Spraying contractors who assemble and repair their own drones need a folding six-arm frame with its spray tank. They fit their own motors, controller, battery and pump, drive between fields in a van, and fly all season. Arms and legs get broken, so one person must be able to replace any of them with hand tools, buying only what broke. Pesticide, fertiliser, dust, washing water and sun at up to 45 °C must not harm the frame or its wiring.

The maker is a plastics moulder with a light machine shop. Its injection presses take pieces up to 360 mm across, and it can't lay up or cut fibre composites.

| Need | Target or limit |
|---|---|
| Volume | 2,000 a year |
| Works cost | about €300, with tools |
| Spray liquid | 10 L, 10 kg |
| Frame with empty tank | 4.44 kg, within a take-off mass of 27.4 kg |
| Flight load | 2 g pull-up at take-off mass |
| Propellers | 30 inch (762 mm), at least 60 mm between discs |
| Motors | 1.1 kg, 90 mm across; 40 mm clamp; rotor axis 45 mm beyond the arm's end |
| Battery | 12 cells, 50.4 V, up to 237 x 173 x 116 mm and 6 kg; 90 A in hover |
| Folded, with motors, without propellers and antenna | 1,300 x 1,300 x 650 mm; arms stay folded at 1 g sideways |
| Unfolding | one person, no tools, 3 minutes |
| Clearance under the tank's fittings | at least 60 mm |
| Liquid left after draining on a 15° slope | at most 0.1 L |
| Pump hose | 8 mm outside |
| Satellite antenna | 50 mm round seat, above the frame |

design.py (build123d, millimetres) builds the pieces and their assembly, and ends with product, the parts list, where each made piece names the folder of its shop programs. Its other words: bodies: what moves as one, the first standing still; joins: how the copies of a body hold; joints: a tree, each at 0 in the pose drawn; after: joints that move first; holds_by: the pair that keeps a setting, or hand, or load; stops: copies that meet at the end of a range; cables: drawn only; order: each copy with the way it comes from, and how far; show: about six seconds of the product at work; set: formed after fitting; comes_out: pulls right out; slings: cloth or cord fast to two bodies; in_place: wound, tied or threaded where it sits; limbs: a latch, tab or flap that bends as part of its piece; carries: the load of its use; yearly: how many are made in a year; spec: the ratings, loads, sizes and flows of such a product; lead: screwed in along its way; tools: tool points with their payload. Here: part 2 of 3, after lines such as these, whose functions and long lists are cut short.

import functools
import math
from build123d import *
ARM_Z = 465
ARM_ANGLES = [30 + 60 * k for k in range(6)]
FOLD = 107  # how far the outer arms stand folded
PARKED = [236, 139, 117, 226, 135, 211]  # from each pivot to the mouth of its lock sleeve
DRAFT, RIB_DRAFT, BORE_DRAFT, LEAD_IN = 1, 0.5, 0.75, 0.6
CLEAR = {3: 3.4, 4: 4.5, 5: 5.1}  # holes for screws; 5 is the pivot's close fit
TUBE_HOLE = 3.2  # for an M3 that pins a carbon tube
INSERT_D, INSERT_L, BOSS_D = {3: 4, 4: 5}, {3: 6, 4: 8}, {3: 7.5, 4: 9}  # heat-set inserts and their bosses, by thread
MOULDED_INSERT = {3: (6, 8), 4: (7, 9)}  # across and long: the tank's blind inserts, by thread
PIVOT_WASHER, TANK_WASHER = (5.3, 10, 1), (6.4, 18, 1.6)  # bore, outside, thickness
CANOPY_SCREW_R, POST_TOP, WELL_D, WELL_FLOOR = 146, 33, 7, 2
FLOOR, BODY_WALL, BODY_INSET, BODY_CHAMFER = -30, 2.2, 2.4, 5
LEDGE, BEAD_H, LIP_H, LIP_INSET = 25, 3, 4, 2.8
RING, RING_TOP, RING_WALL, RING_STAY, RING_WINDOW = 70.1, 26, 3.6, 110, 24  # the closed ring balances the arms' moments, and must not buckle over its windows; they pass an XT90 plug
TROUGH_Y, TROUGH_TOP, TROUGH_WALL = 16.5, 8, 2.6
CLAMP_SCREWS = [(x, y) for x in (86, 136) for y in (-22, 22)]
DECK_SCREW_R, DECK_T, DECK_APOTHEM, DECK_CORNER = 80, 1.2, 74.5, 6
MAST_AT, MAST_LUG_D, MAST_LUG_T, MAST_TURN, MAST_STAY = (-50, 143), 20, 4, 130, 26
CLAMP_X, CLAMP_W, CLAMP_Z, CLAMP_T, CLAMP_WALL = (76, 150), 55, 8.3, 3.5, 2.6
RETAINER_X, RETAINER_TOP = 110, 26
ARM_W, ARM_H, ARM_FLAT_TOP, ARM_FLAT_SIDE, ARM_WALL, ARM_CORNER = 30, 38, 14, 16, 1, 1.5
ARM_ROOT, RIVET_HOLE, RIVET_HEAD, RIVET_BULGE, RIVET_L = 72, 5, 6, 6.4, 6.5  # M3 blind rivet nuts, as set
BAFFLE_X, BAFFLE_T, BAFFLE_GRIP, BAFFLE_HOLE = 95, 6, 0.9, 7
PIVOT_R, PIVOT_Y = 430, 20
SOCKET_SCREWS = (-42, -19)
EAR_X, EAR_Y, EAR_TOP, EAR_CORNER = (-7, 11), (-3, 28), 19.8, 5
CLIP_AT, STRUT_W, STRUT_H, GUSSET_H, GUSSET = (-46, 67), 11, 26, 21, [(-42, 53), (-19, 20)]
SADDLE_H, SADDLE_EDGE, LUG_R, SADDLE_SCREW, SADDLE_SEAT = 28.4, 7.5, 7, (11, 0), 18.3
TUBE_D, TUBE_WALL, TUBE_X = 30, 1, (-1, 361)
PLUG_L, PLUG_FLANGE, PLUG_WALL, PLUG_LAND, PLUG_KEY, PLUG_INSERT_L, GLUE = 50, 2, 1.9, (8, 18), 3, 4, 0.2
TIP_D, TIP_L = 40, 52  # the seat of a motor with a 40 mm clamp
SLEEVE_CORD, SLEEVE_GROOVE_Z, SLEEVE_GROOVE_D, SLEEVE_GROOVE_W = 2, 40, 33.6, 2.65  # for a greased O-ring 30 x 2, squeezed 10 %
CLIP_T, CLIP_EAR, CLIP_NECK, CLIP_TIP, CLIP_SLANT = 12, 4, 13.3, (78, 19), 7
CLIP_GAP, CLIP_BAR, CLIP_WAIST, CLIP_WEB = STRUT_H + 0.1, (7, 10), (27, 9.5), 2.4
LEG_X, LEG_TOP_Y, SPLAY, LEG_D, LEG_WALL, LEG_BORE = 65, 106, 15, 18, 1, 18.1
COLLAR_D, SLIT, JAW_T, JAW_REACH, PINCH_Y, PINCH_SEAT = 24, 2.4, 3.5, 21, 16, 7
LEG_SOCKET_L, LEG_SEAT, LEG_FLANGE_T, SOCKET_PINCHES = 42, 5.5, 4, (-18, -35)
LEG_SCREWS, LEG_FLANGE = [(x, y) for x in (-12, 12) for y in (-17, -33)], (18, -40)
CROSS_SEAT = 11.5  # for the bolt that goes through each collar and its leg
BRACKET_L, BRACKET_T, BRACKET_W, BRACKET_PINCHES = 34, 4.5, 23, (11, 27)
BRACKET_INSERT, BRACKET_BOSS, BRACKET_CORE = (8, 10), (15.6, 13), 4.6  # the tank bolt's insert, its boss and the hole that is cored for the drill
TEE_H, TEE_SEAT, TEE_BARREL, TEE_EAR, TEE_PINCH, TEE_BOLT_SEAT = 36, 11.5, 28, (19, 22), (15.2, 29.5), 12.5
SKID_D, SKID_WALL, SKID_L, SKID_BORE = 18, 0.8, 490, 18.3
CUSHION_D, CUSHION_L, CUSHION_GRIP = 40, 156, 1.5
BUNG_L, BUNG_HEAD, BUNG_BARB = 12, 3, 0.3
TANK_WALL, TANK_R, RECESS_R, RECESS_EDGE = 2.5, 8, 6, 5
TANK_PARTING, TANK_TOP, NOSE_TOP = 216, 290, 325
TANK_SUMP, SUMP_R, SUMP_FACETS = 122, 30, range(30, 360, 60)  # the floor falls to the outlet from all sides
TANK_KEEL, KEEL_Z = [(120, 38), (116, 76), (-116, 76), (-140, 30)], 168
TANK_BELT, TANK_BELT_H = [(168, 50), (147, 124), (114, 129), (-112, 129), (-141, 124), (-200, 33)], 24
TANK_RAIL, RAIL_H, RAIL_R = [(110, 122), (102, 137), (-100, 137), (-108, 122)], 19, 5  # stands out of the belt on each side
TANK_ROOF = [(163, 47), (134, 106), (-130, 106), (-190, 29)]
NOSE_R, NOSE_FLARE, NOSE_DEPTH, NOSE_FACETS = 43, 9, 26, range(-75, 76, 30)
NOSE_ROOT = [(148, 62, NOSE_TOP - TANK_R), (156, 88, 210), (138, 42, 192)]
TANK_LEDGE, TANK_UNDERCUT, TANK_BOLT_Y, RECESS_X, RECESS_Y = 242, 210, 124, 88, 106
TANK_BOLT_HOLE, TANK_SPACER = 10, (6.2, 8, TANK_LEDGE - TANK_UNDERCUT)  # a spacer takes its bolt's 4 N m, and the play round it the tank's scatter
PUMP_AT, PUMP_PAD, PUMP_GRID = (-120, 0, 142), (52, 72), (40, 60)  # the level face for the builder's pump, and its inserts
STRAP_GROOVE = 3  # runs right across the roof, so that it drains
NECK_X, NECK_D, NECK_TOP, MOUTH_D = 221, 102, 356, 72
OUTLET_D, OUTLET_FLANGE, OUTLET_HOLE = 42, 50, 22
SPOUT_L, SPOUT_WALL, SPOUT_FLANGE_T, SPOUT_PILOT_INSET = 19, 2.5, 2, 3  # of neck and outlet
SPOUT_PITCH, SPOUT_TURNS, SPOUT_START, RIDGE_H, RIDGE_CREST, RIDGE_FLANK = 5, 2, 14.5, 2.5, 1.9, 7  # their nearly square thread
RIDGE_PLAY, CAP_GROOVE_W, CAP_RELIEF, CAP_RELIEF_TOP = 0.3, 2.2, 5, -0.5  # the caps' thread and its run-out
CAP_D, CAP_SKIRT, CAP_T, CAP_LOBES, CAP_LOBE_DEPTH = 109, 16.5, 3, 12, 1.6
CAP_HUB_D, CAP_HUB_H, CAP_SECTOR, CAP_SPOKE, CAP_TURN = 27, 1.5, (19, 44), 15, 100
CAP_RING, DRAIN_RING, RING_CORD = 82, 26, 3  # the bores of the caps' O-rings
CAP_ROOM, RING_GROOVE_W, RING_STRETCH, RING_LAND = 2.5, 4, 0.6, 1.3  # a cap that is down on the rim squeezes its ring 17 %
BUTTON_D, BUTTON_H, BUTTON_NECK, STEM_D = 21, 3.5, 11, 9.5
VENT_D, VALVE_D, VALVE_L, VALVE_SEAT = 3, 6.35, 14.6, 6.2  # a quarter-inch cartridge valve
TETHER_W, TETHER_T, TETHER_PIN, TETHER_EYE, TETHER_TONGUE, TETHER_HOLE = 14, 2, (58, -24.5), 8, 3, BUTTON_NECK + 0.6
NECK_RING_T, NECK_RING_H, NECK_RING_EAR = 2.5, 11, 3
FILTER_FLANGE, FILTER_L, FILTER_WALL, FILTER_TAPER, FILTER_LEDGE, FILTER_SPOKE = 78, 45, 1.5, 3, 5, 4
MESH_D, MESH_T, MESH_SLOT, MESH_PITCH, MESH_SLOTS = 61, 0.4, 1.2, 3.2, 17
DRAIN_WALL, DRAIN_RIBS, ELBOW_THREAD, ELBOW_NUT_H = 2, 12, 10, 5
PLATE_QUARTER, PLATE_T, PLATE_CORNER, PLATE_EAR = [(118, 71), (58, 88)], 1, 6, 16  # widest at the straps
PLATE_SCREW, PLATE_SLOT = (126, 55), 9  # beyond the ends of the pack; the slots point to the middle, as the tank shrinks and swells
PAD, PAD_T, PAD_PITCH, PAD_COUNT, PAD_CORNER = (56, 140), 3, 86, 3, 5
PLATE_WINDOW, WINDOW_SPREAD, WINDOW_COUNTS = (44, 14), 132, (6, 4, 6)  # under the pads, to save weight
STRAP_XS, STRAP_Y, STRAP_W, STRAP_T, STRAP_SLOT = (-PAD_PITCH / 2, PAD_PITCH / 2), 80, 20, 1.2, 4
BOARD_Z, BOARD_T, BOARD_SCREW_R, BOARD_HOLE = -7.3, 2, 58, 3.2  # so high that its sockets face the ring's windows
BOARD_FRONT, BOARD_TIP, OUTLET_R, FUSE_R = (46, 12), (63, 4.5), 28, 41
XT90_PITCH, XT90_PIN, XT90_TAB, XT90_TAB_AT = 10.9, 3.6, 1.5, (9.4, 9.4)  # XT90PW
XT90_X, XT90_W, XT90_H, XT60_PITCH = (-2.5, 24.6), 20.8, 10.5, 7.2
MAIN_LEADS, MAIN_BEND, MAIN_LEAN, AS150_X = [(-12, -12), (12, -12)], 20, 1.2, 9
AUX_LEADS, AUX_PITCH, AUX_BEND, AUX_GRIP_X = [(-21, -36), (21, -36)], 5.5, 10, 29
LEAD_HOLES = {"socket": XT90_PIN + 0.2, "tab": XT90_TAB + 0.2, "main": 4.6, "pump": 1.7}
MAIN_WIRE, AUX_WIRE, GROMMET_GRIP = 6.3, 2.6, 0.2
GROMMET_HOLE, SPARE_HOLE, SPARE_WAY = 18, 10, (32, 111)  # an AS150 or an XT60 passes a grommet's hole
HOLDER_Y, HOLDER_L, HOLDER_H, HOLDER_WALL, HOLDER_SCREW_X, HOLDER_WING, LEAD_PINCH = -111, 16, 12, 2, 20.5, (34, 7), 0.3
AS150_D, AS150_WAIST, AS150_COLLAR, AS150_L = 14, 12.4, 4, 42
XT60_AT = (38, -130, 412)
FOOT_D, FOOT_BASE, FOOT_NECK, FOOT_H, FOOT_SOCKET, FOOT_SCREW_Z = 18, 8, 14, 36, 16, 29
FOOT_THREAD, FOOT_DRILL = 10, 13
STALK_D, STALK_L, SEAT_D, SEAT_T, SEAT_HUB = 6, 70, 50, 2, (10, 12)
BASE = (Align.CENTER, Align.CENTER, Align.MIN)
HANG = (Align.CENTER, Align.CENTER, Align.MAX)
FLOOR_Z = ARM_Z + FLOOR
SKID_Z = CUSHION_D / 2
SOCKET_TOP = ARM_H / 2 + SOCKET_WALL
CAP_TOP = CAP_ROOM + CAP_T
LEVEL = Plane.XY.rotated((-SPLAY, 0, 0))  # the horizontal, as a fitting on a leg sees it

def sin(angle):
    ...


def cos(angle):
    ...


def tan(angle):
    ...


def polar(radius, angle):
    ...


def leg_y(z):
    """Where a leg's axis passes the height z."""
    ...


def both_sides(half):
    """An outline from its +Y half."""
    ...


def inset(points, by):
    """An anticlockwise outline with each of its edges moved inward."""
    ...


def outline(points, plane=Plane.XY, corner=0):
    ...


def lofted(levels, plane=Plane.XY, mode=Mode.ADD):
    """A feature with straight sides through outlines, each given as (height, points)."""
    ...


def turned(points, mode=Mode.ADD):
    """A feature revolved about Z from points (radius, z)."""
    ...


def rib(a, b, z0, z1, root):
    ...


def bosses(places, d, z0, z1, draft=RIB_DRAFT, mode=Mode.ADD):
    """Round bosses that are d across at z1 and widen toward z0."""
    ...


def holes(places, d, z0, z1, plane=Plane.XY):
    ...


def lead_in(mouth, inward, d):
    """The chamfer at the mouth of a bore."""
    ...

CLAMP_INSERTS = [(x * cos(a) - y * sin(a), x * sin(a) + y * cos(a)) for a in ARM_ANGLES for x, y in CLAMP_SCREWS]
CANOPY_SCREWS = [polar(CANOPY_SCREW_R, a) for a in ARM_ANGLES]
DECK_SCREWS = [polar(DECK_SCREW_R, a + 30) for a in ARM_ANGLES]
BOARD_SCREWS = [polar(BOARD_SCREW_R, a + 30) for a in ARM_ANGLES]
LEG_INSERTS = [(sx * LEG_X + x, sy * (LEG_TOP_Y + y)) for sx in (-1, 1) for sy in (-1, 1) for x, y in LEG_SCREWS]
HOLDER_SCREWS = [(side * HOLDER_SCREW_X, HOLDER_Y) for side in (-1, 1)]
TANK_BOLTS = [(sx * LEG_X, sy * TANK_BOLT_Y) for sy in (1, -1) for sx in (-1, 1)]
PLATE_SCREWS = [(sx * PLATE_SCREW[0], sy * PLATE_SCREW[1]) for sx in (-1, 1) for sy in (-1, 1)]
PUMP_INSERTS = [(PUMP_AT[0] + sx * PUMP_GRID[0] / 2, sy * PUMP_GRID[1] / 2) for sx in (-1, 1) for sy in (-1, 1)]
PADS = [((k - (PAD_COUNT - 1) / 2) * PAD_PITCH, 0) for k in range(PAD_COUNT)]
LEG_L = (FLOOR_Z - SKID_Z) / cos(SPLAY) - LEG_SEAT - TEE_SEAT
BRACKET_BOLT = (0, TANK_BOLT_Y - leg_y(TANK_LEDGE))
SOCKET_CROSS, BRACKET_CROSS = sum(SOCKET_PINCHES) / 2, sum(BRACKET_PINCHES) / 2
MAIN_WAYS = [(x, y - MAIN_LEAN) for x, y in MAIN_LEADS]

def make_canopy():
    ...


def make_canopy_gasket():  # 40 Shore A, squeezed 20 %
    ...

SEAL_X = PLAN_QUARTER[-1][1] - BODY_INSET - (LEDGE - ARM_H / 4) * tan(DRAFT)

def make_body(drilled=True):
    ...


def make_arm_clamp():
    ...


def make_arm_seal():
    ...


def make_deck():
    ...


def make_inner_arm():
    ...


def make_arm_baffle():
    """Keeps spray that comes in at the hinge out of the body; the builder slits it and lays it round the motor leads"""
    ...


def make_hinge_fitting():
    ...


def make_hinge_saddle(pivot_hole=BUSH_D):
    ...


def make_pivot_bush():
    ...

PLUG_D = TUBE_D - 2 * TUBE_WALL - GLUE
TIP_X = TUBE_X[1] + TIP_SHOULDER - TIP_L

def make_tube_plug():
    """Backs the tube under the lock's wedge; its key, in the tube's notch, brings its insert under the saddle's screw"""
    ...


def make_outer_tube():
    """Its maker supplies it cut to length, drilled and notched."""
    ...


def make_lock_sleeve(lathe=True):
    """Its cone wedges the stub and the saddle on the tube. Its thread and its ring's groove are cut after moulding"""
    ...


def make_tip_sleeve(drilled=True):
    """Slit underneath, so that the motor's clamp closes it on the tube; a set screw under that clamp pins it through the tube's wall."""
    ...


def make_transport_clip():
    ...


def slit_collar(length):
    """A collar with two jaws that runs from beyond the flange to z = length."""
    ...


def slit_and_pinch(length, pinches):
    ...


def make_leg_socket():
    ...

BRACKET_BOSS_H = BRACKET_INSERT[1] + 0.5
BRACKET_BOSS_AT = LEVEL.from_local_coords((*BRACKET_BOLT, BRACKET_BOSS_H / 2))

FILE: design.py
def make_tank_bracket(drilled=True):
    reach, half = (BRACKET_BOLT[1] - 9) * cos(SPLAY), BRACKET_W / 2
    with BuildPart() as boss:
        with BuildSketch(), Locations((0, BRACKET_BOSS_AT.Y)):
            SlotOverall(*BRACKET_BOSS, rotation=90)
        extrude(amount=BRACKET_L, taper=RIB_DRAFT)
        split(bisect_by=LEVEL.offset(BRACKET_BOSS_H), keep=Keep.BOTTOM)
    with BuildPart() as bracket:
        extrude(outline([(-half, reach), (half, reach), (half, 0), (-half, 0)], Plane.XY.offset(-4), 2), 24, taper=RIB_DRAFT)
        split(bisect_by=LEVEL.offset(BRACKET_T), keep=Keep.BOTTOM)
        add(boss.part)
        slit_collar(BRACKET_L)
        for x in (-half + 1.9, half - 1.9):
            lofted([(z, [(x - t, y), (x + t, y), (x + t, -2), (x - t, -2)]) for z, y, t in ((-4, reach + 3, 1.5), (14, reach + 3.5, 1.3), (BRACKET_L - 1, -7, 1.1))])
        split(bisect_by=LEVEL)
        holes([(0, 0)], LEG_BORE, -12, BRACKET_L)
        slit_and_pinch(BRACKET_L, BRACKET_PINCHES)
        if drilled:
            holes([BRACKET_BOLT], BRACKET_INSERT[0], 0, BRACKET_BOSS_H, LEVEL)
        else:
            bosses([(0, BRACKET_BOSS_AT.Y)], BRACKET_CORE - 0.5, 0, BRACKET_L, BORE_DRAFT, Mode.SUBTRACT)
    return bracket.part


def make_skid_tee():
    (reach, low), jaws = TEE_EAR, SLIT / 2 + JAW_T
    with BuildPart() as tee:
        Cylinder(COLLAR_D / 2 + 0.2, TEE_BARREL, rotation=(0, 90, 0))
        Cylinder(COLLAR_D / 2, TEE_H, align=BASE)
        extrude(outline([(-reach, low), (reach, low), (reach, TEE_H - 0.5), (-reach, TEE_H - 0.5)], Plane.XZ, 3), jaws, both=True, taper=DRAFT)
        with Locations(Plane.XZ, Plane.ZX):
            Cone(4.2, 4, TEE_BOLT_SEAT, align=BASE)
        holes([(0, 0)], LEG_BORE, TEE_SEAT, TEE_H)
        holes([(0, 0)], SKID_BORE, -TEE_BARREL, TEE_BARREL, Plane.YZ)
        add([tee_slit(), *tee_lead_ins()], mode=Mode.SUBTRACT)
        holes([(0, 0), TEE_PINCH, (-TEE_PINCH[0], TEE_PINCH[1])], CLEAR[3], -COLLAR_D, COLLAR_D, Plane.XZ)
    return tee.part


def tee_lead_ins():
    return [lead_in((0, 0, TEE_H), (0, 0, -1), LEG_BORE), *(lead_in((side * TEE_BARREL / 2, 0, 0), (-side, 0, 0), SKID_BORE) for side in (1, -1))]


@functools.cache
def tee_slit():
    with BuildPart() as slit:
        section = [(-SLIT / 2 + 0.2, TEE_SEAT + 4), (SLIT / 2 - 0.2, TEE_SEAT + 4), (SLIT / 2, TEE_H + 1), (-SLIT / 2, TEE_H + 1)]
        extrude(outline(section, Plane.YZ), TEE_EAR[0] + 1, both=True)
    return slit.part


def tube(d, wall, length):
    """A length of round stock along Z from 0."""
    with BuildPart() as stock:
        with BuildSketch():
            Circle(d / 2)
            Circle(d / 2 - wall, mode=Mode.SUBTRACT)
        extrude(amount=length)
    return stock.part


def make_leg():
    """Its maker supplies it cut to length and drilled for the bolts of socket and bracket, which set their height and their turn."""
    heights = (LEG_L + LEG_SEAT + SOCKET_CROSS, (TANK_LEDGE - SKID_Z) / cos(SPLAY) - TEE_SEAT + BRACKET_CROSS)
    with BuildPart() as leg:
        add(tube(LEG_D, LEG_WALL, LEG_L))
        holes([(0, z) for z in heights], TUBE_HOLE, -LEG_D, LEG_D, Plane.YZ)
    return leg.part


def make_skid():
    with BuildPart() as skid:
        with BuildSketch(Plane.YZ):
            Circle(SKID_D / 2)
            Circle(SKID_D / 2 - SKID_WALL, mode=Mode.SUBTRACT)
        extrude(amount=SKID_L / 2, both=True)
        holes([(-LEG_X, 0), (LEG_X, 0)], CLEAR[3], -SKID_D, SKID_D, Plane.XZ)
    return skid.part


CUSHION_WALL = (CUSHION_D - SKID_D + CUSHION_GRIP) / 2


def make_skid_cushion():
    return tube(CUSHION_D, CUSHION_WALL, CUSHION_L)


def make_skid_bung():
    shank = SKID_D / 2 - SKID_WALL + 0.15
    barbs = [corner for z in (-2, -6) for corner in ((shank, z), (shank + BUNG_BARB, z - 0.3), (shank + BUNG_BARB, z - 0.8), (shank, z - 3))]
    with BuildPart() as bung:
        turned([(0, BUNG_HEAD), (SKID_D / 2 - 1, BUNG_HEAD), (SKID_D / 2 + 1, BUNG_HEAD / 3), (SKID_D / 2 + 1, 0), (shank, 0), *barbs, (shank - 1, -BUNG_L),
                (shank - 2.6, -BUNG_L), (shank - 3, 0), (0, 0)])
    return bung.part


# ---------------------------------------------------------------- tank

def rounded(corners, radius):
    """The faceted body round these centres, with all its edges rounded."""
    with BuildPart() as solid:
        ConvexPolyhedron(corners, align=Align.NONE)
        offset(amount=radius)
    return solid.part


def mirrored(row, z):
    return [(x, y, z) for x, y in both_sides(row)]


def helical(section, start, turns):
    """Turns of the spouts' thread, swept from a section (radius, z) that begins at the height start on +Y."""
    with BuildPart() as turn:
        with BuildLine() as path:
            Helix(SPOUT_PITCH, SPOUT_PITCH, section[0][0])
        sweep(outline(section, Plane.XZ), path.line, is_frenet=True)
    return [Location((0, 0, start + SPOUT_PITCH * k), 90) * turn.part for k in range(turns)]


def trapezoid(tip, width, foot):
    """A thread's section, which has that width at the radius tip and widens inward to the radius foot."""
    wide = width / 2 + (tip - foot) * tan(RIDGE_FLANK)
    return [(foot, -wide), (tip, -width / 2), (tip, width / 2), (foot, wide)]


def cap_minor(d):
    return d / 2 - RIDGE_H + RIDGE_PLAY


GROOVE_RISE = (CAP_GROOVE_W - RIDGE_CREST) / 2 + RIDGE_PLAY * tan(RIDGE_FLANK) - 0.02  # a tight cap bears on the ridge from below


def cap_room(d, ring, lathe):
    """The room in a cap whose spout's rim is z = 0: a seat with the groove for an O-ring, and the skirt's bore, in which the lathe cuts the thread."""
    minor, major, groove = cap_minor(d), d / 2 + RIDGE_PLAY, (ring + RING_STRETCH) / 2
    lean, land = CAP_ROOM * tan(DRAFT), groove - RING_LAND
    seat = [(groove + RING_GROOVE_W + lean, 0), (groove + RING_GROOVE_W, CAP_ROOM), (groove, CAP_ROOM), (groove - lean, 0), (land, 0), (land - lean, CAP_ROOM), (0, CAP_ROOM)]
    with BuildPart() as room:
        if lathe:
            add(helical(trapezoid(major, CAP_GROOVE_W, minor - 0.3), GROOVE_RISE - SPOUT_START - SPOUT_PITCH, SPOUT_TURNS + 2))
            with Locations((0, 0, CAP_RELIEF_TOP - CAP_RELIEF / 2)):
                Cylinder(major + 1, CAP_SKIRT, align=HANG, mode=Mode.INTERSECT)
            with Locations((0, 0, CAP_RELIEF_TOP)):
                Cylinder(major + 0.1, CAP_RELIEF, align=HANG)
        turned([(0, -CAP_SKIRT - 1), (minor + 2, -CAP_SKIRT - 1), (minor + (CAP_SKIRT - 1) * tan(BORE_DRAFT), 1 - CAP_SKIRT), (minor, 0), *seat])
    return room.part


def pilot_d(d):
    return d - 2 * SPOUT_PILOT_INSET


def spout_room(d):
    """A spout's bore, from under its rim down."""
    with BuildPart() as room:
        bosses([(0, 0)], d - 2 * (RIDGE_H + SPOUT_WALL), -SPOUT_L - TANK_WALL, -SPOUT_WALL, BORE_DRAFT)
    return room.part


def spout(d, flange, mouth):
    """A threaded stub whose rim is z = 0; its flange and its pilot are spin-welded to the tank."""
    root, pilot, foot = d / 2 - RIDGE_H, pilot_d(d) / 2, -SPOUT_L - TANK_WALL
    shoulder = SPOUT_FLANGE_T - SPOUT_L
    with BuildPart() as stub:
        turned([(0, 0), (root - 0.3, 0), (root, -0.3), (root, shoulder), (flange / 2, shoulder - 0.5), (flange / 2, -SPOUT_L), (pilot, -SPOUT_L), (pilot, foot + 0.5), (pilot - 0.5, foot), (0, foot)])
        add(helical(trapezoid(d / 2, RIDGE_CREST, root - 0.3), -SPOUT_START, SPOUT_TURNS))
        add(spout_room(d), mode=Mode.SUBTRACT)
        holes([(0, 0)], mouth, 0, -SPOUT_WALL)
    return stub.part


def make_filler_neck():
    """A piece of its own, since a rotational mould can't hold a deep thread to size"""
    return spout(NECK_D, NECK_D, MOUTH_D)


def make_outlet_spout():
    return spout(OUTLET_D, OUTLET_FLANGE, OUTLET_HOLE)


def ring_seat(wall):
    """The plain foot of the neck, which the neck ring grips."""
    r, foot, top = NECK_D / 2 - wall, NOSE_TOP - NECK_TOP + 0.8 - wall * tan(22.5), -SPOUT_L - wall
    with BuildPart() as seat:
        turned([(0, foot - 5), (r + 5, foot - 5), (r, foot), (r, top), (0, top)])
        fillet(seat.edges().sort_by(Axis.Z)[-1], 0.8)
    return seat.part


def insert_pocket(d, wall):
    """The room that a moulded-in insert takes, on either side of z = 0; with a wall, the boss that grows round it."""
    across, length = MOULDED_INSERT[d]
    with BuildPart() as pocket:
        Cylinder(across / 2 + wall, 2 * (length + wall))
        fillet(pocket.edges().filter_by(GeomType.CIRCLE), wall + 0.5)
    return pocket.part


def tank_form(wall):
    """The tank's outside, or with a wall the room inside it."""
    grow, cut = TANK_R - wall, RECESS_R + wall
    belt, belt_top = both_sides(TANK_BELT), TANK_PARTING + TANK_BELT_H
    hull = [*((*polar(SUMP_R, a), TANK_SUMP + TANK_R) for a in SUMP_FACETS), *mirrored(TANK_KEEL, KEEL_Z), *((x, y, TANK_PARTING) for x, y in belt),
            *((x, y, belt_top) for x, y in inset(belt, 2)), *mirrored(TANK_ROOF, TANK_TOP - TANK_R)]
    rail = [(x, y, z) for row, z in ((TANK_RAIL, TANK_PARTING), (inset(TANK_RAIL, 1), TANK_PARTING + RAIL_H)) for x, y in row]
    nose = [(NECK_X + r * cos(a), r * sin(a), z) for a in NOSE_FACETS for r, z in ((NOSE_R + NOSE_FLARE, NOSE_TOP - TANK_R), (NOSE_R, NOSE_TOP - NOSE_DEPTH))]
    nose += [(x, side * y, z) for x, y, z in NOSE_ROOT for side in (1, -1)]
    pad = [(PUMP_AT[0] + a * (PUMP_PAD[0] / 2 + d), b * (PUMP_PAD[1] / 2 + d), z) for a in (1, -1) for b in (1, -1) for d, z in ((0, PUMP_AT[2] + TANK_R), (8, TANK_UNDERCUT - 20))]
    x, y, far = RECESS_X - RECESS_R, RECESS_Y + RECESS_R, 190
    flank = [(s * a, b, z) for s in (1, -1) for a, b, z in ((x, y, TANK_LEDGE + RECESS_R), (x + 30, far, TANK_LEDGE + RECESS_R), (x + 8, y - 12, NOSE_TOP + 10), (x + 42.6, far, NOSE_TOP + 10))]
    scoop = [(s * a, b, z) for s in (1, -1) for a, b, z in ((x, y + 2, TANK_UNDERCUT - RECESS_R), (x + 19, far, TANK_UNDERCUT - RECESS_R), (x + 8, y - 14, KEEL_Z - 14), (x + 31, far, KEEL_Z - 14))]
    groove = [(a * STRAP_W / 2, b * far, z) for a in (1, -1) for b in (1, -1) for z in (TANK_TOP - STRAP_GROOVE + RECESS_R, NOSE_TOP)]
    with BuildPart() as form:
        add([rounded(corners, grow) for corners in (hull, nose, pad)])
        flank, scoop = rounded(flank, cut), rounded(scoop, cut)
        for recess in (flank, flank.mirror(Plane.XZ), scoop, scoop.mirror(Plane.XZ)):
            add(recess, mode=Mode.SUBTRACT)
            fillet(form.edges(Select.NEW), RECESS_EDGE - wall)
        rail = rounded(rail, RAIL_R - wall)
        add([rail, rail.mirror(Plane.XZ)])
        with Locations(*((x, 0) for x in STRAP_XS)):
            add(rounded(groove, cut), mode=Mode.SUBTRACT)
        with Locations(NECK):
            add(ring_seat(wall))
        holes(TANK_BOLTS, TANK_BOLT_HOLE + 2 * wall, TANK_UNDERCUT - 1, TANK_LEDGE + 1)
        for places, z, d in ((PLATE_SCREWS, TANK_TOP, 4), (PUMP_INSERTS, PUMP_AT[2], 3)):
            with Locations(*((x, y, z) for x, y in places)):
                add(insert_pocket(d, wall), mode=Mode.SUBTRACT)
    return form.part


def make_tank():
    with BuildPart() as tank:
        add(tank_form(0))
        add(tank_form(TANK_WALL), mode=Mode.SUBTRACT)
        holes([(NECK_X, 0)], pilot_d(NECK_D), NECK_TOP, NECK_TOP - SPOUT_L - TANK_WALL - 0.5)
        holes([(0, 0)], pilot_d(OUTLET_D), TANK_SUMP, TANK_SUMP + TANK_WALL + 0.5)
    return tank.part


TETHER_Z = CAP_TOP + CAP_HUB_H
VALVE_Z = TETHER_Z - VALVE_L


def make_filler_cap(lathe=True):
    """Its thread is cut after moulding"""
    r, scallop = CAP_D / 2, 40
    with BuildPart() as cap:
        with BuildSketch(Plane.XY.offset(-CAP_SKIRT)):
            Circle(r + 0.2)
            with PolarLocations(r - CAP_LOBE_DEPTH + scallop, CAP_LOBES, 15):
                Circle(scallop, mode=Mode.SUBTRACT)
        extrude(amount=CAP_SKIRT + CAP_TOP, taper=DRAFT)
        turned([(r - 3.5, CAP_TOP), (r + 1, CAP_TOP - 3), (r + 1, CAP_TOP)], Mode.SUBTRACT)
        bosses([(0, 0)], CAP_HUB_D, CAP_TOP, CAP_TOP + CAP_HUB_H, 20)
        with BuildSketch(Plane.XY.offset(CAP_TOP)) as sectors:
            Circle(CAP_SECTOR[1])
            Circle(CAP_SECTOR[0], mode=Mode.SUBTRACT)
            with PolarLocations(r / 2, 3, CAP_TURN):
                Rectangle(r, CAP_SPOKE, mode=Mode.SUBTRACT)
            fillet(sectors.vertices().filter_by(lambda v: abs(v.Y) > 0.01), 3)
        extrude(amount=-1, mode=Mode.SUBTRACT)
        add(cap_room(NECK_D, CAP_RING, lathe), mode=Mode.SUBTRACT)
        turned([(0, CAP_ROOM), (CAP_HUB_D / 2 - 2, CAP_ROOM), (CAP_HUB_D / 2 - 3, CAP_ROOM + CAP_HUB_H), (0, CAP_ROOM + CAP_HUB_H)], Mode.SUBTRACT)
        holes([(0, 0)], STEM_D, TETHER_Z, CAP_ROOM)
    return cap.part


def make_vent_button(drilled=True):
    """Its stem is welded into the cap and holds the valve; the tether swivels on its neck, whose underside is z = 0."""
    r, head, stem = BUTTON_D / 2, TETHER_T + 0.2, STEM_D / 2
    top = head + BUTTON_H
    with BuildPart() as button:
        turned([(0, top), (r - 1.5, top - 0.4), (r - 0.05, top - 1.8), (r, head), (BUTTON_NECK / 2, head), (BUTTON_NECK / 2, 0), (stem, 0), (stem, -CAP_T), (stem - 0.2, -VALVE_L), (0, -VALVE_L)])
        if drilled:
            turned([(0, -VALVE_L), (VALVE_SEAT / 2, -VALVE_L), (VALVE_SEAT / 2, 0), (0, VALVE_SEAT / 2 / tan(59))], Mode.SUBTRACT)
        else:
            bosses([(0, 0)], VALVE_SEAT - 0.6, -VALVE_L, 0, BORE_DRAFT, Mode.SUBTRACT)
        bosses([(0, 0)], VENT_D, 0, top, BORE_DRAFT, Mode.SUBTRACT)
    return button.part


def make_vent_valve():
    """Lets air in as the pump draws, and no liquid out"""
    with BuildPart() as valve:
        Cylinder(VALVE_D / 2, VALVE_L, align=BASE)
        holes([(0, 0)], VENT_D, 0, 2)
        holes([(0, 0)], VENT_D, VALVE_L - 2, VALVE_L)
    return valve.part


def make_tether():
    (x, z), top = TETHER_PIN, TETHER_Z + TETHER_T
    mid, r = (top + z - TETHER_T / 2) / 2, (top - z + TETHER_T / 2) / 2
    with BuildPart() as tether:
        with BuildSketch(Plane.XZ):
            with Locations((x, mid)):
                Circle(r)
                Circle(r - TETHER_T, mode=Mode.SUBTRACT)
                Rectangle(2 * r, 3 * r, align=(Align.MAX, Align.CENTER), mode=Mode.SUBTRACT)
            with Locations((0, TETHER_Z)):
                Rectangle(x, TETHER_T, align=Align.MIN)
            with Locations(TETHER_PIN):
                Circle(TETHER_EYE / 2)
                Circle(CLEAR[3] / 2, mode=Mode.SUBTRACT)
        extrude(amount=TETHER_W / 2, both=True)
        with Locations(*((x, side * (TETHER_TONGUE + TETHER_W) / 2, z) for side in (1, -1))):
            Box(13, TETHER_W, 13, mode=Mode.SUBTRACT)
        with Locations((0, 0, TETHER_Z)):
            Cylinder(BUTTON_D / 2 - 0.5, TETHER_T, align=BASE)
        holes([(0, 0)], TETHER_HOLE, TETHER_Z, top)
    return tether.part


NECK_RING_GAP = TETHER_TONGUE + 3  # leaves its screw room to draw it tight on a neck that came out small


def make_neck_ring():
    (x, z), gap, half, r = TETHER_PIN, NECK_RING_GAP / 2, NECK_RING_H / 2, NECK_D / 2
    lean = half * tan(2 * DRAFT)
    with BuildPart() as ring:
        turned([(r, z - half), (r + NECK_RING_T, z - half), (r + NECK_RING_T + lean, z), (r + NECK_RING_T, z + half), (r, z + half)])
        extrude(outline([(0, -gap), (NECK_D, -gap), (NECK_D, gap), (0, gap)], Plane.XY.offset(z)), NECK_RING_H, both=True, mode=Mode.SUBTRACT)
        for y in (gap - 0.05, -gap - NECK_RING_EAR + 0.05):
            ear = [(r + 0.4, y), (x + 5, y), (x + 5, y + NECK_RING_EAR), (r + 0.4, y + NECK_RING_EAR)]
            extrude(outline(ear, Plane.XY.offset(z)), half, both=True, taper=RIB_DRAFT)
        holes([TETHER_PIN], CLEAR[3], -20, 20, Plane.XZ)
    return ring.part


FILTER_TOP = MOUTH_D / 2 - 0.5
FILTER_OPEN = FILTER_TOP - FILTER_TAPER - FILTER_WALL - FILTER_LEDGE


def make_filter_basket():
    """Hangs in the neck; its mesh lies on the ledge and the spokes of its floor"""
    top, foot, t = FILTER_TOP, FILTER_TOP - FILTER_TAPER, FILTER_WALL
    with BuildPart() as basket:
        turned([(0, -FILTER_L), (foot, -FILTER_L), (top, 0), (FILTER_FLANGE / 2, 0), (FILTER_FLANGE / 2, t), (top - t + 0.15, t), (foot - t + 0.15, t - FILTER_L), (0, t - FILTER_L)])
        with BuildSketch(Plane.XY.offset(-FILTER_L)) as windows:
            Circle(FILTER_OPEN)
            Rectangle(MOUTH_D, FILTER_SPOKE, mode=Mode.SUBTRACT)
            Rectangle(FILTER_SPOKE, MOUTH_D, mode=Mode.SUBTRACT)
            fillet(windows.vertices(), 2)
        extrude(amount=t, mode=Mode.SUBTRACT)
    return basket.part


def make_filter_mesh():
    with BuildPart() as mesh:
        with BuildSketch():
            with GridLocations(MESH_PITCH, 0, MESH_SLOTS, 1):
                Rectangle(MESH_SLOT, MESH_D)
            Circle(FILTER_OPEN, mode=Mode.INTERSECT)
        slots = extrude(amount=MESH_T, mode=Mode.PRIVATE)
        Cylinder(MESH_D / 2, MESH_T, align=BASE)
        add(slots, mode=Mode.SUBTRACT)
    return mesh.part


DRAIN_END = CAP_ROOM + SPOUT_WALL


def make_outlet_cap(lathe=True):
    """The rim of the outlet is z = 0, and Z points away from the tank"""
    r = OUTLET_D / 2 + RIDGE_PLAY + DRAIN_WALL
    with BuildPart() as cap:
        turned([(0, -CAP_SKIRT), (r + 0.3, -CAP_SKIRT), (r, DRAIN_END - 2), (r - 2, DRAIN_END), (0, DRAIN_END)])
        bosses([polar(r - 0.2, 360 * k / DRAIN_RIBS) for k in range(DRAIN_RIBS)], 2, -CAP_SKIRT, CAP_ROOM, DRAFT)
        add(cap_room(OUTLET_D, DRAIN_RING, lathe), mode=Mode.SUBTRACT)
        holes([(0, 0)], ELBOW_THREAD + 0.2, 0, DRAIN_END)
    return cap.part


def make_battery_plate():
    x, y = PLATE_SCREW
    with BuildPart() as plate:
        with BuildSketch() as sheet:
            Polygon(*both_sides(PLATE_QUARTER + [(-a, b) for a, b in reversed(PLATE_QUARTER)]), align=None)
            fillet(sheet.vertices(), PLATE_CORNER)
            with Locations((0, y), (0, -y)):
                SlotCenterToCenter(2 * x, PLATE_EAR)
            for at in PLATE_SCREWS:
                with Locations(at):
                    SlotOverall(PLATE_SLOT, CLEAR[4], rotation=math.degrees(math.atan2(at[1], at[0])), mode=Mode.SUBTRACT)
            with Locations(*((x, side * STRAP_Y) for x in STRAP_XS for side in (1, -1))):
                SlotOverall(STRAP_W + 4, STRAP_SLOT, mode=Mode.SUBTRACT)
            for at, count in zip(PADS, WINDOW_COUNTS):
                with Locations(at), GridLocations(0, WINDOW_SPREAD / count, 1, count):
                    SlotOverall(*PLATE_WINDOW, mode=Mode.SUBTRACT)
        extrude(amount=PLATE_T)
    return plate.part


def make_battery_pad():
    """Non-slip and self-adhesive; it holds the pack clear of the screws' heads"""
    with BuildPart() as pad:
        with BuildSketch():
            RectangleRounded(*PAD, PAD_CORNER)
        extrude(amount=PAD_T)
    return pad.part


def make_battery_strap():
    web = 2 * STRAP_Y - STRAP_SLOT
    with BuildPart() as strap:
        with BuildSketch(Plane.YZ):
            with Locations((0, PLATE_T / 2)):
                RectangleRounded(web + 2 * STRAP_T, PLATE_T + 2 * STRAP_T, STRAP_T)
                Rectangle(web, PLATE_T, mode=Mode.SUBTRACT)
        extrude(amount=STRAP_W / 2, both=True)
    return strap.part


# ---------------------------------------------------------------- wiring and antenna

def on_arms(x, y):
    """The points at x, +-y on all six arms."""
    return [(x * cos(a) - s * y * sin(a), x * sin(a) + s * y * cos(a)) for a in ARM_ANGLES for s in (1, -1)]


XT90_PINS, XT90_TABS = on_arms(OUTLET_R, XT90_PITCH / 2), on_arms(OUTLET_R + XT90_TAB_AT[0], XT90_TAB_AT[1])
# Minus, then plus, for each pump plug. Plus is the outer lead on both sides, and goes to the pin at the plug's flat, upper side.
AUX_POLES = [(side, pole) for side in (-1, 1) for pole in (-1, 1)]
AUX_PADS = [(side * (AUX_LEADS[1][0] + pole * AUX_PITCH / 2), AUX_LEADS[1][1]) for side, pole in AUX_POLES]
AUX_GRIPS = [(side * (AUX_GRIP_X + pole * XT60_PITCH / 4), 0) for side, pole in AUX_POLES]
AS150_SEATS = [(-AS150_X, 0), (AS150_X, 0)]
BOARD_OUTLINE = [tuple(Vector(x, s * y).rotate(Axis.Z, a + turn))[:2] for a in ARM_ANGLES for turn, (x, y) in ((0, BOARD_FRONT), (30, BOARD_TIP)) for s in (-1, 1)]


def make_power_board():
    with BuildPart() as board:
        extrude(outline(BOARD_OUTLINE), BOARD_T)
        holes(BOARD_SCREWS, BOARD_HOLE, 0, BOARD_T)
        for places, kind in ((XT90_PINS, "socket"), (XT90_TABS, "tab"), (MAIN_LEADS, "main"), (AUX_PADS, "pump")):
            holes(places, LEAD_HOLES[kind], 0, BOARD_T)
    return board.part


def make_motor_socket():
    """XT90PW: it lies on the board and looks along X into its arm; minus is on its bevelled side"""
    (x0, x1), half = XT90_X, XT90_W / 2
    with BuildPart() as socket:
        extrude(outline([(2.5 - half, 0), (half, 0), (half, XT90_H), (2.5 - half, XT90_H), (-half, XT90_H - 2.5), (-half, 2.5)], Plane.YZ.offset(x0)), x1 - x0)
        holes([(s * XT90_PITCH / 2, XT90_H / 2) for s in (1, -1)], 4.5, x1 - 11, x1, Plane.YZ)
        for (x, y), d in (((0, XT90_PITCH / 2), XT90_PIN), (XT90_TAB_AT, XT90_TAB)):
            with Locations((x, y, 3), (x, -y, 3)):
                Cylinder(d / 2, 7, align=HANG)
    return socket.part


def make_pump_plug():
    """XT60, the half with the shrouded sockets; its leads enter at x = 0."""
    with BuildPart() as plug:
        extrude(outline([(-4, -5.5), (-2, -7.8), (2, -7.8), (4, -5.5), (4, 7.8), (-4, 7.8)], Plane.YZ), 15)
        holes([(0, -XT60_PITCH / 2), (0, XT60_PITCH / 2)], 3.5, 6, 15, Plane.YZ)
    return plug.part


def make_battery_plug(male):
    """AS150, a shrouded 7 mm pin or its socket; its lead enters at z = 0."""
    r, waist, front, pin, nose = AS150_D / 2, AS150_WAIST / 2, AS150_COLLAR + HOLDER_L + 0.2, 3.5, 5.5
    if male:
        mouth = [(r, AS150_L), (nose + 0.1, AS150_L), (nose + 0.1, AS150_L - 12), (pin, AS150_L - 12), (pin, AS150_L - 2), (0, AS150_L - 2)]
    else:
        mouth = [(r, AS150_L - 12), (nose, AS150_L - 12), (nose, AS150_L), (pin, AS150_L), (pin, front + 3), (0, front + 3)]
    with BuildPart() as plug:
        turned([(0, 0), (r, 0), (r, AS150_COLLAR), (waist, AS150_COLLAR), (waist, front), (r, front), *mouth])
    return plug.part


def make_plug_holder():
    """One of two halves that meet on z = 0, round the battery plugs' waists and on the pump's leads"""
    (wing, wing_l), rear, side = HOLDER_WING, HOLDER_L / 2, HOLDER_SCREW_X + BOSS_D[3] / 2 + 1
    screws, plugs = [(x, 0) for x, _ in HOLDER_SCREWS], AS150_SEATS
    right = [(side, -rear), (side, rear - wing_l), (wing, rear - wing_l), (wing, rear)]
    with BuildPart() as holder:
        Box(2 * wing + 2, HOLDER_L + 2, HOLDER_WALL + 1, align=BASE)
        with Locations(*(Plane.XZ.location * Pos(at) for at in plugs)):
            Cylinder(AS150_WAIST / 2 + HOLDER_WALL, HOLDER_L + 2)
        for y in (0.6 - rear, rear - 0.6):
            rib((1 - side, y), (side - 1, y), 0, HOLDER_H, HOLDER_WALL + 0.6)
        bosses(screws, BOSS_D[3] - 0.5, 0, HOLDER_H)
        extrude(outline([*right, *((-x, y) for x, y in reversed(right))], corner=1), HOLDER_H, taper=RIB_DRAFT, mode=Mode.INTERSECT)
        holes(plugs, AS150_WAIST + 0.2, -HOLDER_L, HOLDER_L, Plane.XZ)
        holes(AUX_GRIPS, AUX_WIRE - LEAD_PINCH, -HOLDER_L, HOLDER_L, Plane.XZ)
        bosses(screws, CLEAR[3], 0, HOLDER_H, RIB_DRAFT, Mode.SUBTRACT)
    return holder.part


def make_grommet(hole, ways=(), wire=0):
    """With a way for each lead, or blind"""
    r, top = hole / 2, BODY_WALL + 1.5
    with BuildPart() as grommet:
        turned([(0, -1.5), (r + 1, -1.5), (r + 1, 0), (r, 0), (r, BODY_WALL), (r + 1, BODY_WALL), (r + 1, top), (0, top)])
        if ways:
            holes(ways, wire - GROMMET_GRIP, -1.5, top)
        else:
            holes([(0, 0)], hole - 4, -1.5, 0)
            holes([(0, 0)], hole - 4, 0.6, top)
    return grommet.part


def foot_profile():
    """(radius, z) up the outside of the mast's foot."""
    r, neck = FOOT_D / 2, FOOT_NECK / 2
    return [(r - 0.5, 0), (r, 0.5), (r, FOOT_BASE), (neck, FOOT_BASE + 6), (neck, FOOT_H - 1), (neck - 1, FOOT_H)]


def make_antenna_foot():
    with BuildPart() as foot:
        turned([(0, 0), *foot_profile(), (0, FOOT_H)])
        holes([(0, 0)], STALK_D + 0.1, FOOT_H, FOOT_H - FOOT_SOCKET)
        holes([(0, 0)], 4, 0, FOOT_THREAD)  # M4
        holes([(0, 0)], 3.3, 0, FOOT_DRILL)
        holes([(0, FOOT_SCREW_Z)], 3, 0, FOOT_D, Plane.YZ)  # M3
    return foot.part


def make_antenna_stalk():
    return tube(STALK_D, 1.5, STALK_L)


def make_antenna_seat():
    """Its underside is z = 0."""
    (hub, drop), r = SEAT_HUB, SEAT_D / 2
    with BuildPart() as seat:
        turned([(0, SEAT_T), (r, SEAT_T), (r, 0), (hub / 2, 0), (hub / 2 - 0.3, -drop), (0, -drop)])
        bosses([(0, 0)], STALK_D + GLUE, -drop, 0, DRAFT, Mode.SUBTRACT)
    return seat.part


def make_outlet_elbow():
    """A push-in elbow for 8 mm hose; it swivels on its stem, so that the hose can't turn the cap"""
    with BuildPart() as elbow:
        Cylinder(ELBOW_THREAD / 2, 9, align=BASE)
        with BuildSketch():
            RegularPolygon(7, 6, major_radius=False)
        extrude(amount=-6)
        Cylinder(6, 20, align=HANG)
        with Locations(Plane.YZ.location * Pos(0, -14, 6)):
            Cylinder(7, 28, align=HANG)
        holes([(0, 0)], 6, 9, -15)
        holes([(0, -14)], 8, 2, -22, Plane.YZ)
    return elbow.part


def make_elbow_nut():
    with BuildPart() as nut:
        with BuildSketch():
            RegularPolygon(ELBOW_THREAD / 2 + 1.5, 6, major_radius=False)
            Circle(ELBOW_THREAD / 2, mode=Mode.SUBTRACT)
        extrude(amount=ELBOW_NUT_H)
    return nut.part


# ---------------------------------------------------------------- standard parts

CAP_HEADS = {3: (5.5, 3, 2.5), 4: (7, 4, 3), 6: (10, 6, 5)}  # across, high, key
BUTTON_HEADS = {3: (5.7, 1.65, 2), 4: (7.6, 2.2, 2.5), 5: (9.5, 2.75, 3), 6: (10.5, 3.3, 4)}
LOCKNUTS = {3: (5.5, 2.4, 4), 4: (7, 3.2, 5), 5: (8, 4.7, 6.2), 6: (10, 5.2, 7)}  # across flats, hexagon, overall

def screw(d, length, head, high, key):
    with BuildPart() as part:
        turned([(0, -length), (0.39 * d, -length), (d / 2, 0.12 * d - length), (d / 2, 0), *head, (0, high)])
        with BuildSketch(Plane.XY.offset(high)):
            RegularPolygon(key / 2, 6, major_radius=False)
        extrude(amount=-0.55 * high, mode=Mode.SUBTRACT)
    return part.part


@functools.cache
def cap_screw(d, length):
    across, high, key = CAP_HEADS[d]
    return screw(d, length, [(across / 2, 0), (across / 2, 0.9 * high), (0.45 * across, high)], high, key)


@functools.cache
def button_screw(d, length):
    across, high, key = BUTTON_HEADS[d]
    return screw(d, length, [(across / 2, 0), (across / 2, 0.15 * high), (0.45 * across, 0.4 * high), (0.22 * across, high)], high, key)


def set_screw(d, length):
    with BuildPart() as part:
        turned([(0, -length), (0.39 * d, -length), (d / 2, 0.12 * d - length), (d / 2, 0), (0, 0)])
        with BuildSketch():
            RegularPolygon(d / 4, 6, major_radius=False)
        extrude(amount=-d / 2, mode=Mode.SUBTRACT)
    return part.part


@functools.cache
def locknut(d):
    flats, hexagon, high = LOCKNUTS[d]
    with BuildPart() as nut:
        with BuildSketch():
            RegularPolygon(flats / 2, 6, major_radius=False)
        extrude(amount=hexagon)
        with Locations((0, 0, hexagon)):
            Cone(0.47 * flats, 0.4 * flats, high - hexagon, align=BASE)
        holes([(0, 0)], d, 0, high)
    return nut.part


@functools.cache
def insert(d, size=None):
    across, length = size or (INSERT_D[d], INSERT_L[d])
    with BuildPart() as part:
        Cylinder(across / 2, length, align=HANG)
        holes([(0, 0)], d, 0, -length)
    return part.part


def rivet_nut():
    """Its countersunk head lies flush at z = 0; it is drawn as set."""
    r, head, bulge = RIVET_HOLE / 2, RIVET_HEAD / 2, RIVET_BULGE / 2
    with BuildPart() as nut:
        turned([(1.9, 0), (head, 0), (r, r - head), (r, -ARM_WALL), (bulge, -ARM_WALL), (bulge, -ARM_WALL - 1), (r, -ARM_WALL - 1), (r, -RIVET_L), (1.5, -RIVET_L), (1.5, -ARM_WALL - 1), (1.9, -ARM_WALL - 1)])
    return nut.part


def moulded_insert(d):
    across, length = MOULDED_INSERT[d]
    with BuildPart() as part:
        Cylinder(across / 2, length, align=HANG)
        fillet(part.edges().sort_by(Axis.Z)[0], 0.5)
        holes([(0, 0)], d, 0, 1 - length)
    return part.part


def o_ring(bore, cord):
    with BuildPart() as ring:
        Torus((bore + cord) / 2, cord / 2)
    return ring.part


def washer(bore, outside, thickness):
    return tube(outside, (outside - bore) / 2, thickness)


# ---------------------------------------------------------------- places

FLIP = Rot(180, 0, 0)
BOTH_WAYS = [Rot(0, 0, 0), FLIP]
ALONG = Plane.YZ.location  # turns a piece's Z along X
ACROSS = Plane.ZX.location  # turns it along Y
BODY = Pos(0, 0, ARM_Z)
ARMS = [BODY * Rot(0, 0, angle) for angle in ARM_ANGLES]
HINGES = [arm * Pos(PIVOT_R, 0, 0) for arm in ARMS]
OUTERS = [hinge * Pos(0, PIVOT_Y, 0) * Rot(0, 0, FOLD) * Pos(0, -PIVOT_Y, 0) for hinge in HINGES]
CLIPS = [hinge * Pos(*CLIP_AT, 0) * Rot(0, 0, FOLD - 90) for hinge in HINGES]
SIDES = [Rot(0, 0, 0), Rot(0, 0, 180)]
NECK = Pos(NECK_X, 0, NECK_TOP)
OUTLET = Pos(0, 0, TANK_SUMP - SPOUT_L) * FLIP
MAST = BODY * Pos(*MAST_AT, LEDGE)
PLUG_Z = FLOOR_Z - HOLDER_H
HOLDER = Pos(0, HOLDER_Y, PLUG_Z)
PLUG_REAR = HOLDER_Y + HOLDER_L / 2 + 0.1 + AS150_COLLAR
JAW = SLIT / 2 + JAW_T
STALK_Z = FOOT_H - FOOT_SOCKET
NECK_RING_FACE = NECK_RING_GAP / 2 + NECK_RING_EAR - 0.05


def on_legs(z):
    """The four places at the height z on the legs."""
    return [side * Pos(x, leg_y(z), z) * Rot(SPLAY, 0, 0) for side in SIDES for x in (-LEG_X, LEG_X)]


SOCKETS, BRACKETS, TEES = on_legs(FLOOR_Z), on_legs(TANK_LEDGE), on_legs(SKID_Z)
SKIDS = [side * Pos(0, leg_y(SKID_Z), SKID_Z) * Rot(SPLAY, 0, 0) for side in SIDES]
SKID_ENDS = [skid * end * Pos(SKID_L / 2, 0, 0) * ALONG for skid in SKIDS for end in SIDES]
# Each pinch screw's head looks away from the middle of the frame.
PINCHES = [fitting * Pos(0, PINCH_Y, z) * Rot(0, 90 if k % 2 else -90, 0) for fittings, heights in ((SOCKETS, SOCKET_PINCHES), (BRACKETS, BRACKET_PINCHES)) for k, fitting in enumerate(fittings) for z in heights]
PINCHES += [tee * Pos(side * TEE_PINCH[0], 0, TEE_PINCH[1]) * ACROSS for tee in TEES for side in (-1, 1)]
CROSSES = [fitting * Pos(0, 0, z) * Rot(0, 90 if k % 2 else -90, 0) for fittings, z in ((SOCKETS, SOCKET_CROSS), (BRACKETS, BRACKET_CROSS)) for k, fitting in enumerate(fittings)]

if __name__ == "__main__":
    body, canopy, tank, deck, board = make_body(), make_canopy(), make_tank(), make_deck(), make_power_board()
    clamp, seal, inner_arm, baffle, fitting, saddle = make_arm_clamp(), make_arm_seal(), make_inner_arm(), make_arm_baffle(), make_hinge_fitting(), make_hinge_saddle()
    bush, plug, outer_tube, sleeve, tip, clip = make_pivot_bush(), make_tube_plug(), make_outer_tube(), make_lock_sleeve(), make_tip_sleeve(), make_transport_clip()
    socket, leg, bracket, tee, skid, cushion, bung = make_leg_socket(), make_leg(), make_tank_bracket(), make_skid_tee(), make_skid(), make_skid_cushion(), make_skid_bung()
    strap, pad, xt90, xt60, holder, rivet = make_battery_strap(), make_battery_pad(), make_motor_socket(), make_pump_plug(), make_plug_holder(), rivet_nut()
    grommet, pump_grommet = make_grommet(GROMMET_HOLE, [(0, 0)], MAIN_WIRE), make_grommet(GROMMET_HOLE, [(-AUX_PITCH / 2, 0), (AUX_PITCH / 2, 0)], AUX_WIRE)
    pivot_washer, tank_washer, spacer, sleeve_ring = washer(*PIVOT_WASHER), washer(*TANK_WASHER), washer(*TANK_SPACER), o_ring(TUBE_D, SLEEVE_CORD)
    pump_insert, plate_insert, tip_screw = moulded_insert(3), moulded_insert(4), set_screw(3, 6)
    assembly = Compound(children=[
        BODY * body,  # Body-1
        BODY * canopy,  # Canopy-1
        BODY * Pos(0, 0, LEDGE) * make_canopy_gasket(),  # Canopy gasket-1
        *[BODY * Pos(*at, POST_TOP + WELL_FLOOR) * button_screw(3, 8) for at in CANOPY_SCREWS],  # Canopy screw
        *[BODY * Pos(*at, POST_TOP) * insert(3) for at in CANOPY_SCREWS],  # Canopy insert
        BODY * Pos(0, 0, RING_TOP) * deck,  # Deck-1
        *[BODY * Pos(*at, RING_TOP + DECK_T) * button_screw(3, 8) for at in DECK_SCREWS],  # Deck screw
        *[BODY * Pos(*at, RING_TOP) * insert(3) for at in DECK_SCREWS],  # Deck insert
        BODY * Pos(0, 0, BOARD_Z) * board,  # Power board-1
        *[BODY * Pos(*at, BOARD_Z + BOARD_T) * button_screw(3, 8) for at in BOARD_SCREWS],  # Board screw
        *[BODY * Pos(*at, BOARD_Z) * insert(3) for at in BOARD_SCREWS],  # Board insert
        *[arm * Pos(OUTLET_R, 0, BOARD_Z + BOARD_T) * xt90 for arm in ARMS],  # Motor socket
        *[Pos(*at, FLOOR_Z) * grommet for at in MAIN_WAYS],  # Grommet
        *[Pos(*at, FLOOR_Z) * pump_grommet for at in AUX_LEADS],  # Pump grommet
        Pos(*SPARE_WAY, FLOOR_Z) * make_grommet(SPARE_HOLE),  # Blind grommet-1
        *[HOLDER * Rot(0, turn, 0) * holder for turn in (0, 180)],  # Plug holder
        *[Pos(*at, PLUG_Z - HOLDER_H) * FLIP * button_screw(3, 30) for at in HOLDER_SCREWS],  # Holder screw
        *[Pos(*at, FLOOR_Z) * FLIP * insert(3) for at in HOLDER_SCREWS],  # Holder insert
        Pos(-AS150_X, PLUG_REAR, PLUG_Z) * Rot(90, 0, 0) * make_battery_plug(male=False),  # Minus plug-1
        Pos(AS150_X, PLUG_REAR, PLUG_Z) * Rot(90, 0, 0) * make_battery_plug(male=True),  # Plus plug-1
        *[Pos(s * XT60_AT[0], *XT60_AT[1:]) * Rot(0, 0, 90 - s * 90) * xt60 for s in (-1, 1)],  # Pump plug
        MAST * make_antenna_foot(),  # Antenna foot-1
        MAST * Pos(0, 0, -MAST_LUG_T) * FLIP * cap_screw(4, 12),  # Foot screw-1
        MAST * Pos(0, 0, STALK_Z) * make_antenna_stalk(),  # Antenna stalk-1
        MAST * Pos(FOOT_NECK / 2, 0, FOOT_SCREW_Z) * ALONG * set_screw(3, 4),  # Stalk screw-1
        MAST * Pos(0, 0, STALK_Z + STALK_L) * make_antenna_seat(),  # Antenna seat-1
        *[arm * Pos(SEAL_X, 0, 0) * ALONG * seal for arm in ARMS],  # Arm seal
        *[arm * clamp for arm in ARMS],  # Arm clamp
        *[arm * Pos(*at, CLAMP_Z + CLAMP_T) * cap_screw(4, 12) for arm in ARMS for at in CLAMP_SCREWS],  # Clamp screw
        *[BODY * Pos(*at, TROUGH_TOP) * insert(4) for at in CLAMP_INSERTS],  # Clamp insert
        *[arm * Pos(RETAINER_X, 0, RETAINER_TOP) * cap_screw(3, 10) for arm in ARMS],  # Retaining screw
        *[arm * Pos(RETAINER_X, 0, RETAINER_TOP) * insert(3) for arm in ARMS],  # Retaining insert
        *[arm * inner_arm for arm in ARMS],  # Inner arm
        *[arm * Pos(BAFFLE_X, 0, 0) * ALONG * baffle for arm in ARMS],  # Arm baffle
        *[hinge * fitting for hinge in HINGES],  # Hinge fitting
        *[hinge * turn * Pos(x, 0, SOCKET_TOP) * button_screw(3, 10) for hinge in HINGES for turn in BOTH_WAYS for x in SOCKET_SCREWS],  # Fitting screw
        *[hinge * turn * Pos(x, 0, ARM_H / 2) * rivet for hinge in HINGES for turn in BOTH_WAYS for x in SOCKET_SCREWS],  # Rivet nut
        *[hinge * Pos(0, PIVOT_Y, EAR_TOP + PIVOT_WASHER[2]) * button_screw(5, 50) for hinge in HINGES],  # Pivot bolt
        *[hinge * Pos(0, PIVOT_Y, z) * pivot_washer for hinge in HINGES for z in (EAR_TOP, -EAR_TOP - PIVOT_WASHER[2])],  # Pivot washer
        *[hinge * Pos(0, PIVOT_Y, -EAR_TOP - PIVOT_WASHER[2]) * FLIP * locknut(5) for hinge in HINGES],  # Pivot nut
        *[place * clip for place in CLIPS],  # Transport clip
        *[place * Pos(0, 0, CLIP_GAP / 2 + CLIP_EAR) * button_screw(4, 40) for place in CLIPS],  # Clip bolt
        *[place * Pos(0, 0, -CLIP_GAP / 2 - CLIP_EAR) * FLIP * locknut(4) for place in CLIPS],  # Clip nut
        *[outer * outer_tube for outer in OUTERS],  # Outer tube
        *[outer * Pos(TUBE_X[0] - PLUG_FLANGE, 0, 0) * ALONG * plug for outer in OUTERS],  # Tube plug
        *[outer * Pos(SADDLE_SCREW[0], PLUG_D / 2 - 0.2, 0) * ACROSS * insert(3, (INSERT_D[3], PLUG_INSERT_L)) for outer in OUTERS],  # Plug insert
        *[outer * saddle for outer in OUTERS],  # Hinge saddle
        *[outer * Pos(SADDLE_SCREW[0], SADDLE_SEAT, 0) * ACROSS * button_screw(3, 8) for outer in OUTERS],  # Saddle screw
        *[outer * Pos(0, PIVOT_Y, 0) * turn * Pos(0, 0, SADDLE_H / 2) * bush for outer in OUTERS for turn in BOTH_WAYS],  # Pivot bush
        *[outer * Pos(TIP_X, 0, 0) * ALONG * tip for outer in OUTERS],  # Tip sleeve
        *[outer * Pos(TIP_X + TIP_L / 2, TIP_D / 2 - 0.4, 0) * ACROSS * tip_screw for outer in OUTERS],  # Tip screw
        *[outer * Pos(x, 0, 0) * ALONG * sleeve for outer, x in zip(OUTERS, PARKED)],  # Lock sleeve
        *[outer * Pos(x + SLEEVE_GROOVE_Z, 0, 0) * ALONG * sleeve_ring for outer, x in zip(OUTERS, PARKED)],  # Sleeve ring
        *[place * socket for place in SOCKETS],  # Leg socket
        *[place * LEVEL.location * Pos(*at, -LEG_FLANGE_T) * FLIP * cap_screw(4, 12) for place in SOCKETS for at in LEG_SCREWS],  # Socket screw
        *[Pos(*at, FLOOR_Z) * FLIP * insert(4) for at in LEG_INSERTS],  # Socket insert
        *[place * Pos(0, 0, TEE_SEAT) * leg for place in TEES],  # Leg
        *[place * bracket for place in BRACKETS],  # Tank bracket
        *[place * tee for place in TEES],  # Skid tee
        *[place * Pos(0, 0, JAW) * cap_screw(3, 14) for place in PINCHES],  # Pinch screw
        *[place * Pos(0, 0, -JAW) * FLIP * locknut(3) for place in PINCHES],  # Pinch nut
        *[place * Pos(0, 0, CROSS_SEAT) * button_screw(3, 30) for place in CROSSES],  # Leg bolt
        *[place * Pos(0, 0, -CROSS_SEAT) * FLIP * locknut(3) for place in CROSSES],  # Leg nut
        *[place * ACROSS * Pos(0, 0, TEE_BOLT_SEAT) * button_screw(3, 30) for place in TEES],  # Skid bolt
        *[place * ACROSS * Pos(0, 0, -TEE_BOLT_SEAT) * FLIP * locknut(3) for place in TEES],  # Skid nut
        *[place * skid for place in SKIDS],  # Skid
        *[end * Pos(0, 0, -CUSHION_L) * cushion for end in SKID_ENDS],  # Skid cushion
        *[end * bung for end in SKID_ENDS],  # Skid bung
        Pos(0, 0, 0) * tank,  # Tank-1
        *[Pos(*at, TANK_UNDERCUT - TANK_WASHER[2]) * FLIP * button_screw(6, 45) for at in TANK_BOLTS],  # Tank bolt
        *[Pos(*at, TANK_UNDERCUT - TANK_WASHER[2]) * tank_washer for at in TANK_BOLTS],  # Tank washer
        *[Pos(*at, TANK_UNDERCUT) * spacer for at in TANK_BOLTS],  # Tank spacer
        *[place * LEVEL.location * Pos(*BRACKET_BOLT) * FLIP * insert(6, BRACKET_INSERT) for place in BRACKETS],  # Bracket insert
        *[Pos(*at, PUMP_AT[2]) * FLIP * pump_insert for at in PUMP_INSERTS],  # Pump insert
        *[Pos(*at, TANK_TOP) * plate_insert for at in PLATE_SCREWS],  # Plate insert
        Pos(0, 0, TANK_TOP) * make_battery_plate(),  # Battery plate-1
        *[Pos(*at, TANK_TOP + PLATE_T) * button_screw(4, 8) for at in PLATE_SCREWS],  # Plate screw
        *[Pos(*at, TANK_TOP + PLATE_T) * pad for at in PADS],  # Battery pad
        *[Pos(x, 0, TANK_TOP) * strap for x in STRAP_XS],  # Battery strap
        NECK * make_filler_neck(),  # Filler neck-1
        NECK * make_filter_basket(),  # Filter basket-1
        NECK * Pos(0, 0, FILTER_WALL - FILTER_L) * make_filter_mesh(),  # Filter mesh-1
        NECK * make_filler_cap(),  # Filler cap-1
        NECK * Pos(0, 0, CAP_ROOM / 2) * o_ring(CAP_RING, RING_CORD),  # Cap gasket-1
        NECK * Pos(0, 0, VALVE_Z) * make_vent_valve(),  # Vent valve-1
        NECK * Pos(0, 0, TETHER_Z) * make_vent_button(),  # Vent button-1
        NECK * make_tether(),  # Tether-1
        NECK * make_neck_ring(),  # Neck ring-1
        NECK * Pos(TETHER_PIN[0], NECK_RING_FACE, TETHER_PIN[1]) * ACROSS * cap_screw(3, 16),  # Ring screw-1
        NECK * Pos(TETHER_PIN[0], -NECK_RING_FACE, TETHER_PIN[1]) * ACROSS * FLIP * locknut(3),  # Ring nut-1
        OUTLET * make_outlet_spout(),  # Outlet spout-1
        OUTLET * make_outlet_cap(),  # Outlet cap-1
        OUTLET * Pos(0, 0, CAP_ROOM / 2) * o_ring(DRAIN_RING, RING_CORD),  # Outlet gasket-1
        OUTLET * Pos(0, 0, DRAIN_END) * FLIP * make_outlet_elbow(),  # Outlet elbow-1
        OUTLET * Pos(0, 0, CAP_ROOM) * FLIP * make_elbow_nut(),  # Elbow nut-1
    ])


# ---------------------------------------------------------------- the product

UP, DOWN = [0, 0, 1], [0, 0, -1]
SIX, FOUR = range(1, 7), range(1, 5)


def point(place, x=0, y=0, z=0):
    return [round(v, 3) for v in (place * Pos(x, y, z)).position]


def way(place, x=0, y=0, z=0):
    return [round(v, 5) for v in (place * Pos(x, y, z)).position - place.position]


def copies(name, count, group=1):
    """The names of the group-th set of so many copies."""
    return [f"{name}-{count * (group - 1) + k + 1}" for k in range(count)]


def put(names, direction, travel):
    return {"put": [names] if isinstance(names, str) else names, "from": direction, "travel": travel}


def made(folder, material, finish, **more):
    return {"folder": folder, "material": material, "finish": finish, **more}


def thread(male, d, pitch, start, end):
    return {"male": male, "d": d, "pitch": pitch, "from": list(start), "to": list(end)}


def pinch_steps(first, last):
    steps = []
    for k in range(first, last):
        steps += [put(f"Pinch screw-{k + 1}", way(PINCHES[k], z=1), 20), put(f"Pinch nut-{k + 1}", way(PINCHES[k], z=-1), 8)]
    return steps


def cross_steps():
    return [step for k, place in enumerate(CROSSES, 1) for step in (put(f"Leg bolt-{k}", way(place, z=1), 35), put(f"Leg nut-{k}", way(place, z=-1), 10))]
